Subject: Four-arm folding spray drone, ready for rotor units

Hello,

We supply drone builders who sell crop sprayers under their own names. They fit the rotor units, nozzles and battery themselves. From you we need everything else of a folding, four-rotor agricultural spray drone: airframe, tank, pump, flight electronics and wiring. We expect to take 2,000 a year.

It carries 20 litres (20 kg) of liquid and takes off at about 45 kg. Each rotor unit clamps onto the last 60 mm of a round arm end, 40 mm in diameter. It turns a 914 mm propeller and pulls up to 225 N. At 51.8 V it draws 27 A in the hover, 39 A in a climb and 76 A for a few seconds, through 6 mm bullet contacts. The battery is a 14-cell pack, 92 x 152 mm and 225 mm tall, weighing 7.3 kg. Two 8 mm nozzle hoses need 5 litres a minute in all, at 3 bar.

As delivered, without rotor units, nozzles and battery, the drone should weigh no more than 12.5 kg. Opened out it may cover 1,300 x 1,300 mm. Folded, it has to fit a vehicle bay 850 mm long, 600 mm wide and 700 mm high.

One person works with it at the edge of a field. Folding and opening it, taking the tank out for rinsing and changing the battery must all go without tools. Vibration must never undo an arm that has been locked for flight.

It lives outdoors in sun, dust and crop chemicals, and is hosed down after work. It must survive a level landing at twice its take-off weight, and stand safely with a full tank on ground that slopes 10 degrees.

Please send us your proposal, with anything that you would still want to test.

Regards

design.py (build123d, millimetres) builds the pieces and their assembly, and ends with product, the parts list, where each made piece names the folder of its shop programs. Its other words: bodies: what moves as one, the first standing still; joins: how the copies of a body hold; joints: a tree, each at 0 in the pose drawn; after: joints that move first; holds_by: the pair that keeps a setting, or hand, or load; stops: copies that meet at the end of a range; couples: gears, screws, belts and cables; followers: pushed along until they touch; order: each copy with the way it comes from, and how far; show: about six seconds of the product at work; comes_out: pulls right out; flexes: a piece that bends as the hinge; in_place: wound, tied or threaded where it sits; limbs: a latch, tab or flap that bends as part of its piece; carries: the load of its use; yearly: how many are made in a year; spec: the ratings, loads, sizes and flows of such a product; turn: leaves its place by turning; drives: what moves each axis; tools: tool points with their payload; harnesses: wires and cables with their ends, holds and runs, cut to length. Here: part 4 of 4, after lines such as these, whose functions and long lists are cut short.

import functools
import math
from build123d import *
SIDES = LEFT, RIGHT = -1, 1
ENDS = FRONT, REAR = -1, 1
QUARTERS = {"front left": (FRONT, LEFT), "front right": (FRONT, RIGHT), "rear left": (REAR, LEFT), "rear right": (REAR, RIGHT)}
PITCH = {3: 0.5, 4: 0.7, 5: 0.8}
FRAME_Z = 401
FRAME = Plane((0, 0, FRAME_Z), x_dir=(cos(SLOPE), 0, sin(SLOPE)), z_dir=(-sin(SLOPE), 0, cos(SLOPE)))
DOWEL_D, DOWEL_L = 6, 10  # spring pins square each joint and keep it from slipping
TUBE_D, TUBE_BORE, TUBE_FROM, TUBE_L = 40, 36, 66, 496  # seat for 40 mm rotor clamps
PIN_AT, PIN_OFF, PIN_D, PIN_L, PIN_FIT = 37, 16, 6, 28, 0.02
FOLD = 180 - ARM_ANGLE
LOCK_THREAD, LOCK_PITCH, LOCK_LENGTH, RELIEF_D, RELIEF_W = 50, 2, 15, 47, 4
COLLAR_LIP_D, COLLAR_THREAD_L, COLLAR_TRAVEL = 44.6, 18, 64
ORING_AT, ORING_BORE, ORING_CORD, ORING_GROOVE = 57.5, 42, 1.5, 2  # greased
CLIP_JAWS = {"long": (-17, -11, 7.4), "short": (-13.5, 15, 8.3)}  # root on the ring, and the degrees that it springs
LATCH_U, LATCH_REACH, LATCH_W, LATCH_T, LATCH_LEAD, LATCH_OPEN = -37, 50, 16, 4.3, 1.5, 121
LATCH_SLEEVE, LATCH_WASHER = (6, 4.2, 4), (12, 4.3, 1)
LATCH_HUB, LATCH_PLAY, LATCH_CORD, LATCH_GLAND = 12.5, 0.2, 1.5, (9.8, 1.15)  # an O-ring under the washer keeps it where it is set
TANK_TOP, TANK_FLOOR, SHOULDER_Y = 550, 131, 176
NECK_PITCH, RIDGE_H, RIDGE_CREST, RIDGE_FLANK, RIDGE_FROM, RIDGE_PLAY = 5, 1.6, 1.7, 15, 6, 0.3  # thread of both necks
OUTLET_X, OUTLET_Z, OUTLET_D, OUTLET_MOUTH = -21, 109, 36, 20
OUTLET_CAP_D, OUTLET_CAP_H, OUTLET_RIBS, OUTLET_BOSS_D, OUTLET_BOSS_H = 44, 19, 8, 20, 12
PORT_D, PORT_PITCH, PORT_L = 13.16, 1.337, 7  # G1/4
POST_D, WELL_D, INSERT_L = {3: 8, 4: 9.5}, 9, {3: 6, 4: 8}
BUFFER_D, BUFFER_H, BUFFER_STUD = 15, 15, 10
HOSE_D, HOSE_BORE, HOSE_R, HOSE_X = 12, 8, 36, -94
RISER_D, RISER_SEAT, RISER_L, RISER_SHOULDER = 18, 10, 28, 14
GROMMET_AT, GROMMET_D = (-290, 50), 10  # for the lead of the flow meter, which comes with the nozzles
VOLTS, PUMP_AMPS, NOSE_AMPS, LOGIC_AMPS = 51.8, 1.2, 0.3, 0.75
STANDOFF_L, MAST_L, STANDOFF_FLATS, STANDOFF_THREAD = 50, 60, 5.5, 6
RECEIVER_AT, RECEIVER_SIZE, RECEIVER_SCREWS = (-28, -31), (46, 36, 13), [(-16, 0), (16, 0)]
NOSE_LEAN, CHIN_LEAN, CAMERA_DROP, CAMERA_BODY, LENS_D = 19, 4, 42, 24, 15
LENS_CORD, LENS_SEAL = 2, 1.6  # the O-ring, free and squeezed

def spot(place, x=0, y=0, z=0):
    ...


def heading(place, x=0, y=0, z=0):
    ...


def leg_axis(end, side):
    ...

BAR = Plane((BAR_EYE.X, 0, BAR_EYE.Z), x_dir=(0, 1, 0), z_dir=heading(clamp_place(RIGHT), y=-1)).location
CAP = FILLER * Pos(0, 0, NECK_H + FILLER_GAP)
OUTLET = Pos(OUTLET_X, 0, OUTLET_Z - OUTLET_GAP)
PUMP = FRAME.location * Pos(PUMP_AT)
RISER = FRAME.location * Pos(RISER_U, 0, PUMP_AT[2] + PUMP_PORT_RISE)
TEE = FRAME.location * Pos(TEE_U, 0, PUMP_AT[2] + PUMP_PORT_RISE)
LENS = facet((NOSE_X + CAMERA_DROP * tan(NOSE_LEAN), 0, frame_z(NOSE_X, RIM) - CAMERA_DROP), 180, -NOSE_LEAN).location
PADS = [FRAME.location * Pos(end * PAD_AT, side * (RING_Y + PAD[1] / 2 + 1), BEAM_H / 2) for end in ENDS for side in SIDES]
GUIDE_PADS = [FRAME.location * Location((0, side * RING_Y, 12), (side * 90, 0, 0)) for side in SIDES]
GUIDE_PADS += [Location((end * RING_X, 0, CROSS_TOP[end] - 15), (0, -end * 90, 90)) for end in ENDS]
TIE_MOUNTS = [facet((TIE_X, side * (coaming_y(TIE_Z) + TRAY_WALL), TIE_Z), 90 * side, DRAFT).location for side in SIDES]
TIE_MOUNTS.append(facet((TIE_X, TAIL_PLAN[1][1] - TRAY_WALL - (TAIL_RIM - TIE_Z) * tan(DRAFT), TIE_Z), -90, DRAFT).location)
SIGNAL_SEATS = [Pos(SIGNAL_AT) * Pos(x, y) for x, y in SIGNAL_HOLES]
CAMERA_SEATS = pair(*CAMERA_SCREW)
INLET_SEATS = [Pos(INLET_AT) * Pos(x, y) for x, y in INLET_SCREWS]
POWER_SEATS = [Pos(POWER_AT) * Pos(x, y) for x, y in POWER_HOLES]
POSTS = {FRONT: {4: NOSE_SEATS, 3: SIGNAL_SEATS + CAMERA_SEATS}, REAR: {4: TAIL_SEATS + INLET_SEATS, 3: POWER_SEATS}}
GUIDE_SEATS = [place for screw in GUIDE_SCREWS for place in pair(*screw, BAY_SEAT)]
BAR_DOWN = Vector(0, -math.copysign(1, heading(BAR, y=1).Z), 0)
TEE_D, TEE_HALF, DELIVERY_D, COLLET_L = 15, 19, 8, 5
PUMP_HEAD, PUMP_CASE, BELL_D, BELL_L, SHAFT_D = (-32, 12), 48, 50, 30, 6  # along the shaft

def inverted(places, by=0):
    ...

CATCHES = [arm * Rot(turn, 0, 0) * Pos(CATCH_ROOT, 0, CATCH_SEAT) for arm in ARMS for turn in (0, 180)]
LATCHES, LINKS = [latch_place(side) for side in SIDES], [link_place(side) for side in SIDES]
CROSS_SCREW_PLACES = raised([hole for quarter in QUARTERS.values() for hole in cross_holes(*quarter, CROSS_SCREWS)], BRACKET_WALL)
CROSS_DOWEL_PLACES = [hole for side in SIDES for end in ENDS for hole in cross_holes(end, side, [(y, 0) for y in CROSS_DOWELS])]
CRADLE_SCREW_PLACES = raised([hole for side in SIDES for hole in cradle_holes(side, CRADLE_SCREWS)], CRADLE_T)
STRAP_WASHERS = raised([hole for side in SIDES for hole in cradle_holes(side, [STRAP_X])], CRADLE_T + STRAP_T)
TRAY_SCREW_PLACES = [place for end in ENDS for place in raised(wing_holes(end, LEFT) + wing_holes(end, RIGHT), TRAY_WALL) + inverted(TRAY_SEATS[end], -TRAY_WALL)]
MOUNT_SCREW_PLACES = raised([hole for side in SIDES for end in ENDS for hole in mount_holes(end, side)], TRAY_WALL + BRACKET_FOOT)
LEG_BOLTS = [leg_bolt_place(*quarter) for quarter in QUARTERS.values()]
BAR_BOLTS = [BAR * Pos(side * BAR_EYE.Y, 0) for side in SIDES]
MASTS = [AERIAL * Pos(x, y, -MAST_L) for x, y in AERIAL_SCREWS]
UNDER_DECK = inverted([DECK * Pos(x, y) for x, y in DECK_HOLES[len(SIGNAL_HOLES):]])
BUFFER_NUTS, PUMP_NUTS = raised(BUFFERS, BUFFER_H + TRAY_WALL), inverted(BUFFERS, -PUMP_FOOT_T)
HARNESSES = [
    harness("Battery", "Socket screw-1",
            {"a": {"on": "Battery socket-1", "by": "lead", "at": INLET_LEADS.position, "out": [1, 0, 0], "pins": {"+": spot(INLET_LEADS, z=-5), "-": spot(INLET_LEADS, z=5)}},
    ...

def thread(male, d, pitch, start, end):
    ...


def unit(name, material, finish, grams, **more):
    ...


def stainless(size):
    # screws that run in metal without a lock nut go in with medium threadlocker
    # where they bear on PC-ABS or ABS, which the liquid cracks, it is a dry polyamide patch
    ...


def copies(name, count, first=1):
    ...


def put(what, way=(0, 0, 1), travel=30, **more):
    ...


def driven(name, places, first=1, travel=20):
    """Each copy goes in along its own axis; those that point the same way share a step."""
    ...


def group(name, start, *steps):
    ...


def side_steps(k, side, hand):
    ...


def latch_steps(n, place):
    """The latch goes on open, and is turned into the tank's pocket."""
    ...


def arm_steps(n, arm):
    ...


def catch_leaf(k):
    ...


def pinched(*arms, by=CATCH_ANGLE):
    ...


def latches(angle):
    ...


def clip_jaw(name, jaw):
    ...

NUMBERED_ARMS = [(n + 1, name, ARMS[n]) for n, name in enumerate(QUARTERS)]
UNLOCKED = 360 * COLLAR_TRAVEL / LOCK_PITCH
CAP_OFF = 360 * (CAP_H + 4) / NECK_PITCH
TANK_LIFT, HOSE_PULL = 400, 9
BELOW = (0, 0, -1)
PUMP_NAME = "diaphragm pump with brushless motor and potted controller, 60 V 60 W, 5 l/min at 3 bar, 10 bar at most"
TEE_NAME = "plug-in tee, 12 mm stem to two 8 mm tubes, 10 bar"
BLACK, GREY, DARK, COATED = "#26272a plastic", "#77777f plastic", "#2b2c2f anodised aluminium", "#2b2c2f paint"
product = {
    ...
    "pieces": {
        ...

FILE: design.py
        "Hinge pin": unit(f"knurled hinge pin {PIN_D} h6 x {PIN_L}, straight knurl 4 long at one end, stainless, hardened and ground", "stainless steel 420", "stainless steel", 6.1),
        "Hinge bush": unit("flanged composite bush 6 x 8 x 8, flange 12", "mild steel strip with sintered bronze and PTFE lining", "tin-plated steel", 1.79),
        "Collar ring": {"bought": f"ORING {ORING_BORE}x{ORING_CORD}"},
        "Arm rivet": unit("blind rivet ISO 15983 3.2 x 8, dome, stainless, grip 3 to 5", "stainless steel 304", "blackened steel", 0.6),
        "Spring pin": unit(f"slotted spring pin ISO 8752 {DOWEL_D} x {DOWEL_L}, stainless", "stainless spring steel 301", "stainless steel", 1.3),
        "Latch sleeve": unit("stainless spacer sleeve 6 x 4.2 x 4", "stainless steel 304", "stainless steel", 0.45),
        "Latch ring": {"bought": f"ORING {LATCH_SLEEVE[0]}x{LATCH_CORD}"},
        "Latch washer": unit("large washer ISO 7093 M4, stainless", "stainless steel 304", "blackened steel", 0.8),
        "Battery strap": unit("two-part hook-and-loop cinch strap, 25 mm, with buckle and eyelets, 500 N", "polyester webbing", "black", 22, flexible=True),
        "Blind grommet": unit(f"blind grommet for a {GROMMET_D} mm hole, EPDM", "rubber EPDM", "black rubber", 0.5),
        "Link aerial": unit("self-adhesive 2.4 GHz dipole aerial with coaxial lead and U.FL plug", "FR4", "black plastic", 1),
        "Rivet nut": unit("blind rivet nut M4, flat head, sheet 0.5-3, steel", "zinc steel", "zinc steel", 1.38, threads=[thread(False, 4, PITCH[4], (0, 0, -5.5), (0, 0, -10))]),
        "Small insert": {"bought": f"INSERT M3x{INSERT_L[3]}"}, "Large insert": {"bought": f"INSERT M4x{INSERT_L[4]}"},
        "Stub screw": stainless("ISO4762 M5x35"), "Beam screw": stainless("ISO7380 M5x12"), "Cross screw": stainless("ISO7380 M5x16"),
        "Clamp bolt": stainless("ISO7380 M5x16"), "Clamp nut": stainless("ISO7040 M5"),
        "Leg bolt": stainless("ISO7380 M4x35"), "Leg nut": stainless("ISO10511 M4"), "Strap washer": stainless("ISO7089 M4"),
        "Pump nut": stainless("ISO10511 M4"), "Guide screw": stainless("TAPPING 2.9x9.5"),
        **{f"{use} screw": stainless("ISO7380 M4x16") for use in ("Mount", "Strap", "Latch")},
        **{f"{use} screw": stainless("ISO7380 M4x14") for use in ("Clip", "Tray", "Cradle", "Long cover")},
        **{f"{use} screw": stainless("ISO7380 M4x10") for use in ("Cover", "Socket")},
        **{f"{use} screw": stainless("ISO7380 M3x8") for use in ("Camera", "Board")},
        **{f"{use} screw": stainless("ISO7380 M3x6") for use in ("Deck", "Module", "Aerial")},
        "Standoff": unit("male-female hexagon standoff M3 x 50 + 6, 5.5 across flats, brass", "brass", "nickel", 11, threads=[
            thread(True, 3, PITCH[3], (0, 0, -0.75), (0, 0, -STANDOFF_THREAD)), thread(False, 3, PITCH[3], (0, 0, STANDOFF_L), (0, 0, STANDOFF_L - STANDOFF_THREAD))]),
        "Aerial mast": unit(f"hexagon standoff M3 x {MAST_L}, 5.5 across flats, brass", "brass", "nickel", 12.5, threads=[
            thread(False, 3, PITCH[3], (0, 0, 0), (0, 0, STANDOFF_THREAD)), thread(False, 3, PITCH[3], (0, 0, MAST_L), (0, 0, MAST_L - STANDOFF_THREAD))]),
        "Cable gland": {"bought": "GLAND M12", "finish": "black plastic"}, "Gland nut": stainless("ISO4035 M12x1.5"),
        "Tie mount": unit("self-adhesive cable tie mount 19 x 19", "PA6", "black plastic", 0.8),
        "Lens ring": {"bought": f"ORING {LENS_D}x{LENS_CORD}"},
        "Vent valve": unit("umbrella valve 16 mm, FKM", "rubber FKM", "black rubber", 0.5, flexible=True),
        "Outlet elbow": unit("self-sealing push-in elbow G1/4, 12 mm tube, shuts when the tube is pulled, 10 bar", "acetal (POM)", "black plastic", 20,
                             threads=[thread(True, PORT_D, PORT_PITCH, (0, 0, 0), (0, 0, -PORT_L))]),
        "Inlet elbow": unit("plug-in elbow, 12 mm stem to 12 mm tube, 10 bar", "acetal (POM)", "black plastic", 11),
        "Delivery tee": unit(TEE_NAME, "acetal (POM)", "black plastic", 12), "Tee collet": unit(TEE_NAME, "acetal (POM)", "blue plastic", 0.5),
        "Suction hose": unit("polyurethane hose 12 x 8", "TPU", "#ececec plastic", 21, tube=HOSE_D, flexible=True),
        "Pump body": unit(PUMP_NAME, "PP-GF30", "#3c3d40 plastic", 300),
        "Pump rotor": unit(PUMP_NAME, "aluminium", DARK, 90),
        "Pump buffer": unit("rubber buffer mount 15 x 15 M4, two studs 10 mm", "rubber CR", "black rubber", 8.3, threads=[
            thread(True, 4, PITCH[4], (0, 0, 0), (0, 0, -BUFFER_STUD)), thread(True, 4, PITCH[4], (0, 0, BUFFER_H), (0, 0, BUFFER_H + BUFFER_STUD))]),
        "Battery socket": unit("anti-spark battery socket with flange, 9 mm contacts, 60 V 160 A, 320 A for ten seconds", "PA6", "black plastic", 60),
        "Socket cap": unit("dust cap for anti-spark battery socket", "silicone", "#c9d45a plastic", 4),
        "Flight controller": unit("crop-spraying flight controller with inertial unit and barometer, 12 V 4 W", "aluminium", DARK, 87),
        "Radio receiver": unit("control and video link, air unit, 12 V 3 W", "ABS", "black plastic", 40, threads=[thread(False, 3, PITCH[3], (x, y, 0), (x, y, 7)) for x, y in RECEIVER_SCREWS]),
        "Satellite aerial": unit("GPS, GLONASS and BeiDou receiver with compass, 5 V 0.5 W", "ABS", "black plastic", 35),
        "Camera": unit("sealed pilot's camera on its foot, 12 V 1 W", "ABS", "black plastic", 30),
    },
    "bodies": {
        "frame": ["Left beam-1"],
        **{f"{name} arm": [f"{piece}-{n}" for piece in ("Arm socket", "Arm tube", "Collar ring", "Wire bung")]
           + [copy for piece in ("Hinge bush", "Collar catch", "Arm rivet") for copy in copies(piece, 2, 2 * n - 1)] for n, name, arm in NUMBERED_ARMS},
        "left latch": ["Tank latch-1"], "right latch": ["Tank latch-2"],
        **{f"{name} collar": [f"Lock collar-{n}"] for n, name, arm in NUMBERED_ARMS},
        "tank": ["Tank-1", "Filler strainer-1"],
        "drain": ["Outlet cap-1", "Outlet strainer-1", "Outlet gasket-1", "Outlet elbow-1"],
        "cap": ["Filler cap-1", "Cap gasket-1", "Vent valve-1"],
        "hose": ["Suction hose-1"],
        "pump rotor": ["Pump rotor-1"],
    },
    "joins": [
        *[join for n, name, arm in NUMBERED_ARMS for join in (
            [f"Arm tube-{n}", f"Arm socket-{n}", "glue"], [f"Hinge pin-{n}", f"Hinge stub-{n}", "press"],
            [f"Hinge bush-{2 * n - 1}", f"Arm socket-{n}", "press"], [f"Hinge bush-{2 * n}", f"Arm socket-{n}", "press"],
            [f"Hinge seal-{n}", f"Hinge stub-{n}", "press"], [f"Wire bung-{n}", f"Arm tube-{n}", "press"],
            *[[rivet, f"Arm tube-{n}", "crimp"] for rivet in copies("Arm rivet", 2, 2 * n - 1)])],
        # rivets and rivet nuts are drawn as sold, without the collar that setting folds behind the wall
        *[[nut, beam, "crimp"] for nut, beam in zip(copies("Rivet nut", 10), 5 * ["Left beam-1"] + 5 * ["Right beam-1"])],
        *[[pin, corner, "press"] for pin, corner in zip(copies("Spring pin", 16), 2 * [f"{hand} corner-{n}" for hand in ("Left", "Right") for n in (1, 1, 2, 2)])],
        *[[pad, on, "glue"] for pad, on in zip(copies("Tank pad", 4) + copies("Guide pad", 4), 3 * ["Left beam-1", "Right beam-1"] + copies("Cross member", 2))],
        # the inserts are knurled and melted in
        *[[f"{size} insert-{k + 1}", tray, "press"] for size, d in (("Small", 3), ("Large", 4))
          for k, tray in enumerate(len(POSTS[FRONT][d]) * ["Nose tray-1"] + len(POSTS[REAR][d]) * ["Rear tray-1"])],
        ["Leg clamp-1", "Left skid-1", "clamp"], ["Leg clamp-2", "Right skid-1", "clamp"],
        # pads, gaskets and tie mounts are self-adhesive, the controller's pad on both faces
        ["Nose gasket-1", "Nose tray-1", "glue"], ["Lip gasket-1", "Cross member-1", "glue"], ["Rear gasket-1", "Rear tray-1", "glue"],
        # the upright butt joints of trays and covers against the frame get a bead of silicone
        ["Lip gasket-2", "Cross member-2", "glue"], ["Corner gasket-1", "Left corner-2", "glue"], ["Corner gasket-2", "Right corner-2", "glue"],
        ["Guide gasket-1", "Rear cover-1", "glue"], ["Socket gasket-1", "Battery socket-1", "glue"],
        *[[pad, "Battery cradle-1", "glue"] for pad in copies("Battery pad", 2)], *[[aerial, "Nose tray-1", "glue"] for aerial in copies("Link aerial", 2)],
        *[[mount, "Rear tray-1", "glue"] for mount in copies("Tie mount", 3)],
        ["Controller pad-1", "Deck-1", "glue"], ["Flight controller-1", "Controller pad-1", "glue"],
        ["Vent valve-1", "Filler cap-1", "snap"], ["Blind grommet-1", "Nose tray-1", "snap"],
        ["Cap gasket-1", "Filler cap-1", "press"], ["Filler strainer-1", "Tank-1", "rests"], ["Socket cap-1", "Battery socket-1", "press"],
        # push-in joints: a captive toothed collet grips and an O-ring seals
        ["Inlet elbow-1", "Pump body-1", "press"], ["Delivery tee-1", "Pump body-1", "press"], ["Suction hose-1", "Inlet elbow-1", "press"],
        *[[collet, "Delivery tee-1", "press"] for collet in copies("Tee collet", 2)],
    ],
    "joints": [
        *[{"name": f"{name} fold", "type": "hinge", "on": "frame", "moves": f"{name} arm", "at": spot(arm, PIN_AT, PIN_OFF), "axis": heading(arm, z=1),
           "range": [0, FOLD], "after": {**pinched(n), f"{name} lock.turn": UNLOCKED}, "holds_by": [f"Lock collar-{n}", f"Hinge stub-{n}"]} for n, name, arm in NUMBERED_ARMS],
        *[{"name": f"{name} lock", "type": "turn-slide", "on": f"{name} arm", "moves": f"{name} collar", "at": arm.position, "axis": heading(arm, 1),
           "range": {"slide": [0, COLLAR_TRAVEL], "turn": [0, UNLOCKED]}, "after": pinched(n)} for n, name, arm in NUMBERED_ARMS],
        *[{"name": name, "type": "hinge", "on": "frame", "moves": name, "at": place.position, "axis": heading(place, z=1), "range": [0, LATCH_OPEN],
           "holds_by": [f"Latch ring-{k + 1}", f"Tank latch-{k + 1}"]} for k, (name, place) in enumerate(zip(latches(0), LATCHES))],
        # the hose is freed at the outlet elbow's collet and bends aside along its length
        {"name": "hose", "type": "hinge", "on": "frame", "moves": "hose", "at": spot(RISER, z=-RISER_L), "axis": [0, 1, 0], "range": [0, HOSE_PULL], "flexes": "Suction hose-1"},
        # the latches keep the seated tank down; once they are open, it is lifted by hand
        {"name": "tank lift", "type": "slide", "on": "frame", "moves": "tank", "at": [0, 0, FRAME_Z], "axis": [0, 0, 1], "range": [0, TANK_LIFT],
         "after": {"hose": HOSE_PULL, **latches(LATCH_OPEN)}, "comes_out": True, "holds_by": "hand"},
        # each cap leaves its thread within three turns and is lifted for the rest of its range
        {"name": "filler cap", "type": "screw", "on": "tank", "moves": "cap", "at": CAP.position, "axis": heading(CAP, z=1), "pitch": NECK_PITCH,
         "range": [0, CAP_OFF], "comes_out": True},
        {"name": "outlet cap", "type": "screw", "on": "tank", "moves": "drain", "at": OUTLET.position, "axis": BELOW, "pitch": NECK_PITCH,
         "range": [0, 360 * OUTLET_CAP_H / NECK_PITCH], "after": {"hose": HOSE_PULL}, "comes_out": True},
        {"name": "pump", "type": "hinge", "on": "frame", "moves": "pump rotor", "at": spot(PUMP, y=PUMP_CASE), "axis": [0, 1, 0]},
    ],
    # a collar leaves its thread after seven turns and is slid for the rest of its travel
    "couples": [{"follows": f"{name} lock.slide", "drive": f"{name} lock.turn", "ratio": LOCK_PITCH / 360, "between": [f"Lock collar-{n}", f"Hinge stub-{n}"]}
                for n, name, arm in NUMBERED_ARMS],
    "stops": [*[{"joint": f"{name} fold", "at": angle, "between": [f"Arm socket-{n}", f"Hinge stub-{n}"]} for n, name, arm in NUMBERED_ARMS for angle in (0, FOLD)],
              *[{"joint": f"{name} lock.slide", "at": at, "between": [f"Lock collar-{n}", stop]} for n, name, arm in NUMBERED_ARMS
                for at, stop in ((0, f"Arm socket-{n}"), (COLLAR_TRAVEL, f"Arm rivet-{2 * n}"))],
              {"joint": "tank lift", "at": 0, "between": ["Tank-1", "Tank pad-1"]},
              *[{"joint": name, "at": angle, "between": [f"Tank latch-{k + 1}", f"Arm clip-{2 * k + 1}"]} for k, name in enumerate(latches(0)) for angle in (0, LATCH_OPEN)]],
    "limbs": [clip_jaw(name, jaw) for name in QUARTERS for jaw in CLIP_JAWS] + [catch_leaf(k + 1) for k in range(len(CATCHES))],
    "followers": [{"joint": f"{name} {jaw} jaw", "between": [f"{name} {jaw} jaw", f"Arm tube-{n}"], "toward": -1} for n, name, arm in NUMBERED_ARMS for jaw in CLIP_JAWS],
    "drives": [{"joint": "pump", "by": ["Pump body-1", "Pump rotor-1"], "rated": 0.15, "peak": 0.4, "speed": 18000}],
    "tools": [{"on": "Tank-1", "at": [0, 0, FRAME_Z], "payload_kg": 20}],
    "carries": [{"on": ["Tank-1"], "newtons": 200}, {"on": copies("Battery pad", 2), "newtons": 72}],
    "order": [
        side_steps(0, LEFT, "Left"), side_steps(1, RIGHT, "Right"),
        {"put": ["@Left side"]}, put(copies("Cross member", 2), (0, 1, 0), 50), put("@Right side", (0, 1, 0), 50),
        *driven("Spring pin", CROSS_DOWEL_PLACES, 9),
        *[put([f"{kind} left bracket-1", f"{kind} right bracket-1"], (end, 0, 0)) for end, kind in zip(ENDS, ("Front", "Rear"))],
        *driven("Cross screw", CROSS_SCREW_PLACES), *driven("Tank pad", PADS), *driven("Guide pad", GUIDE_PADS),
        group("nose", "Nose tray-1", *driven("Small insert", POSTS[FRONT][3]), *driven("Large insert", POSTS[FRONT][4]),
              put(["Cable gland-1", "Blind grommet-1"], -FRAME.z_dir), put("Gland nut-1", FRAME.z_dir), *driven("Link aerial", LINKS),
              group("camera", "Camera-1", put("Lens ring-1", heading(LENS, z=1))), put("@camera", heading(LENS, z=-1), 20), *driven("Camera screw", CAMERA_SEATS),
              put(copies("Pump buffer", 4), -FRAME.z_dir), *driven("Pump nut", BUFFER_NUTS),
              group("pump", ["Pump body-1", "Pump rotor-1"], put("Inlet elbow-1", FRAME.x_dir),
                    put(["Delivery tee-1", *copies("Tee collet", 2)], -FRAME.x_dir)),
              put("@pump", -FRAME.z_dir), *driven("Pump nut", PUMP_NUTS, 5)),
        put("@nose", BELOW, 80), *driven("Tray screw", TRAY_SCREW_PLACES[:6]),
        group("tail", "Rear tray-1", *driven("Small insert", POSTS[REAR][3], len(POSTS[FRONT][3]) + 1), *driven("Large insert", POSTS[REAR][4], len(POSTS[FRONT][4]) + 1)),
        put("@tail", BELOW, 80), *driven("Tray screw", TRAY_SCREW_PLACES[6:], 7),
        group("cradle", "Battery cradle-1", put(copies("Battery pad", 2))), put("@cradle", BELOW), *driven("Cradle screw", CRADLE_SCREW_PLACES),
        put("Battery strap-1", travel=130), *driven("Strap washer", STRAP_WASHERS), *driven("Strap screw", STRAP_WASHERS),
        *[group(f"{hand} leg", f"{hand} skid-1", put(f"Leg clamp-{k + 1}", leg_axis(FRONT, side).direction, 170),
                *[step for end, kind, n in ((FRONT, "Front", k + 1), (REAR, "Rear", k + 3)) for step in (
                    put(f"{kind} leg mount-{k + 1}", leg_axis(end, side).direction, 50),
                    put(f"Leg bolt-{n}", heading(LEG_BOLTS[n - 1], z=1), 40), put(f"Leg nut-{n}", heading(LEG_BOLTS[n - 1], z=-1), 12))])
          for k, (side, hand) in enumerate(zip(SIDES, ("Left", "Right")))],
        put("@Left leg", BELOW), put("@Right leg", BELOW), *driven("Mount screw", MOUNT_SCREW_PLACES),
        put("Crossbar-1", heading(BAR, *BAR_DOWN), 45),
        *driven("Clamp bolt", BAR_BOLTS), *driven("Clamp nut", inverted(BAR_BOLTS)),
        *[step for n, name, arm in NUMBERED_ARMS for step in arm_steps(n, arm)],
        *driven("Tie mount", TIE_MOUNTS),
        put("Power board-1", travel=60), *driven("Board screw", POWER_SEATS), put("Battery socket-1"), *driven("Socket screw", INLET_SEATS),
        put("Signal board-1", travel=60), *driven("Standoff", SIGNAL_SEATS),
        group("avionics", "Deck-1", put(["Controller pad-1", "Radio receiver-1", *copies("Aerial mast", 2)]), *driven("Module screw", UNDER_DECK),
              put("Flight controller-1"), put("Satellite aerial-1"), *driven("Aerial screw", MASTS)),
        put("@avionics"), put(copies("Deck screw", 4)),
        put(["Nose gasket-1", "Rear gasket-1", "Socket gasket-1", *copies("Corner gasket", 2)], travel=70), put(copies("Lip gasket", 2)),
        put(["Canopy-1", "Rear cover-1"], travel=120),
        put(copies("Cover screw", 6) + copies("Long cover screw", 2), travel=60),
        put("Guide gasket-1"), put("Battery guide-1", travel=100), *driven("Guide screw", GUIDE_SEATS), put("Socket cap-1"),
        group("tank", "Tank-1",
              group("outlet", "Outlet cap-1", put("Outlet strainer-1"), put("Outlet gasket-1"), put("Outlet elbow-1", BELOW)), put("@outlet", BELOW, lead=NECK_PITCH, at=OUTLET.position),
              put("Filler strainer-1", heading(CAP, z=1), 60),
              group("cap", "Filler cap-1", put(["Cap gasket-1", "Vent valve-1"], heading(CAP, z=-1), 45)),
              put("@cap", heading(CAP, z=1), 45, lead=NECK_PITCH, at=CAP.position)),
        put("@tank", travel=TANK_LIFT + 70),
        *[step for k, place in enumerate(LATCHES) for step in latch_steps(k + 1, place)],
        {"put": ["Suction hose-1"], "in_place": "threaded"},  # bent by hand and pushed into both elbows
    ],
    "show": [
        {"move": {"pump": 1440}, "seconds": 0.8, "steady": True},
        {"move": {"hose": HOSE_PULL, "filler cap": CAP_OFF, **latches(LATCH_OPEN), **pinched(1, 2, 3, 4)}, "seconds": 0.4},
        {"move": {"tank lift": TANK_LIFT, **{f"{name} lock.turn": UNLOCKED for name in QUARTERS}}, "seconds": 1},
        {"move": {f"{name} fold": FOLD for name in QUARTERS}, "seconds": 1.5},
        {"move": {f"{name} fold": 0 for name in QUARTERS}, "seconds": 1.5},
        {"move": {"tank lift": 0, **{f"{name} lock.turn": 0 for name in QUARTERS}}, "seconds": 1},
        {"move": {"hose": 0, "filler cap": 0, **latches(0), **pinched(1, 2, 3, 4, by=0)}, "seconds": 0.4},
    ],
    "spec": {
        "grams": 11000,  # estimate: bare frame 8.7 kg, with 2.3 kg of pump, electronics and wiring
        "size": [1170, 1170, 610], "volts": VOLTS,
        "loads": [{"on": f"Arm tube-{n}", "newtons": 225, "way": [0, 0, 1], "at": spot(arm, TUBE_FROM + TUBE_L - 25)} for n, name, arm in NUMBERED_ARMS],
        "flows": [{"of": "water", "bar": 0.05, "in": [OUTLET_X, 0, TANK_FLOOR + 10], "out": spot(TEE, y=-TEE_HALF), "bore": 6}],
    },
    "harnesses": HARNESSES,
}
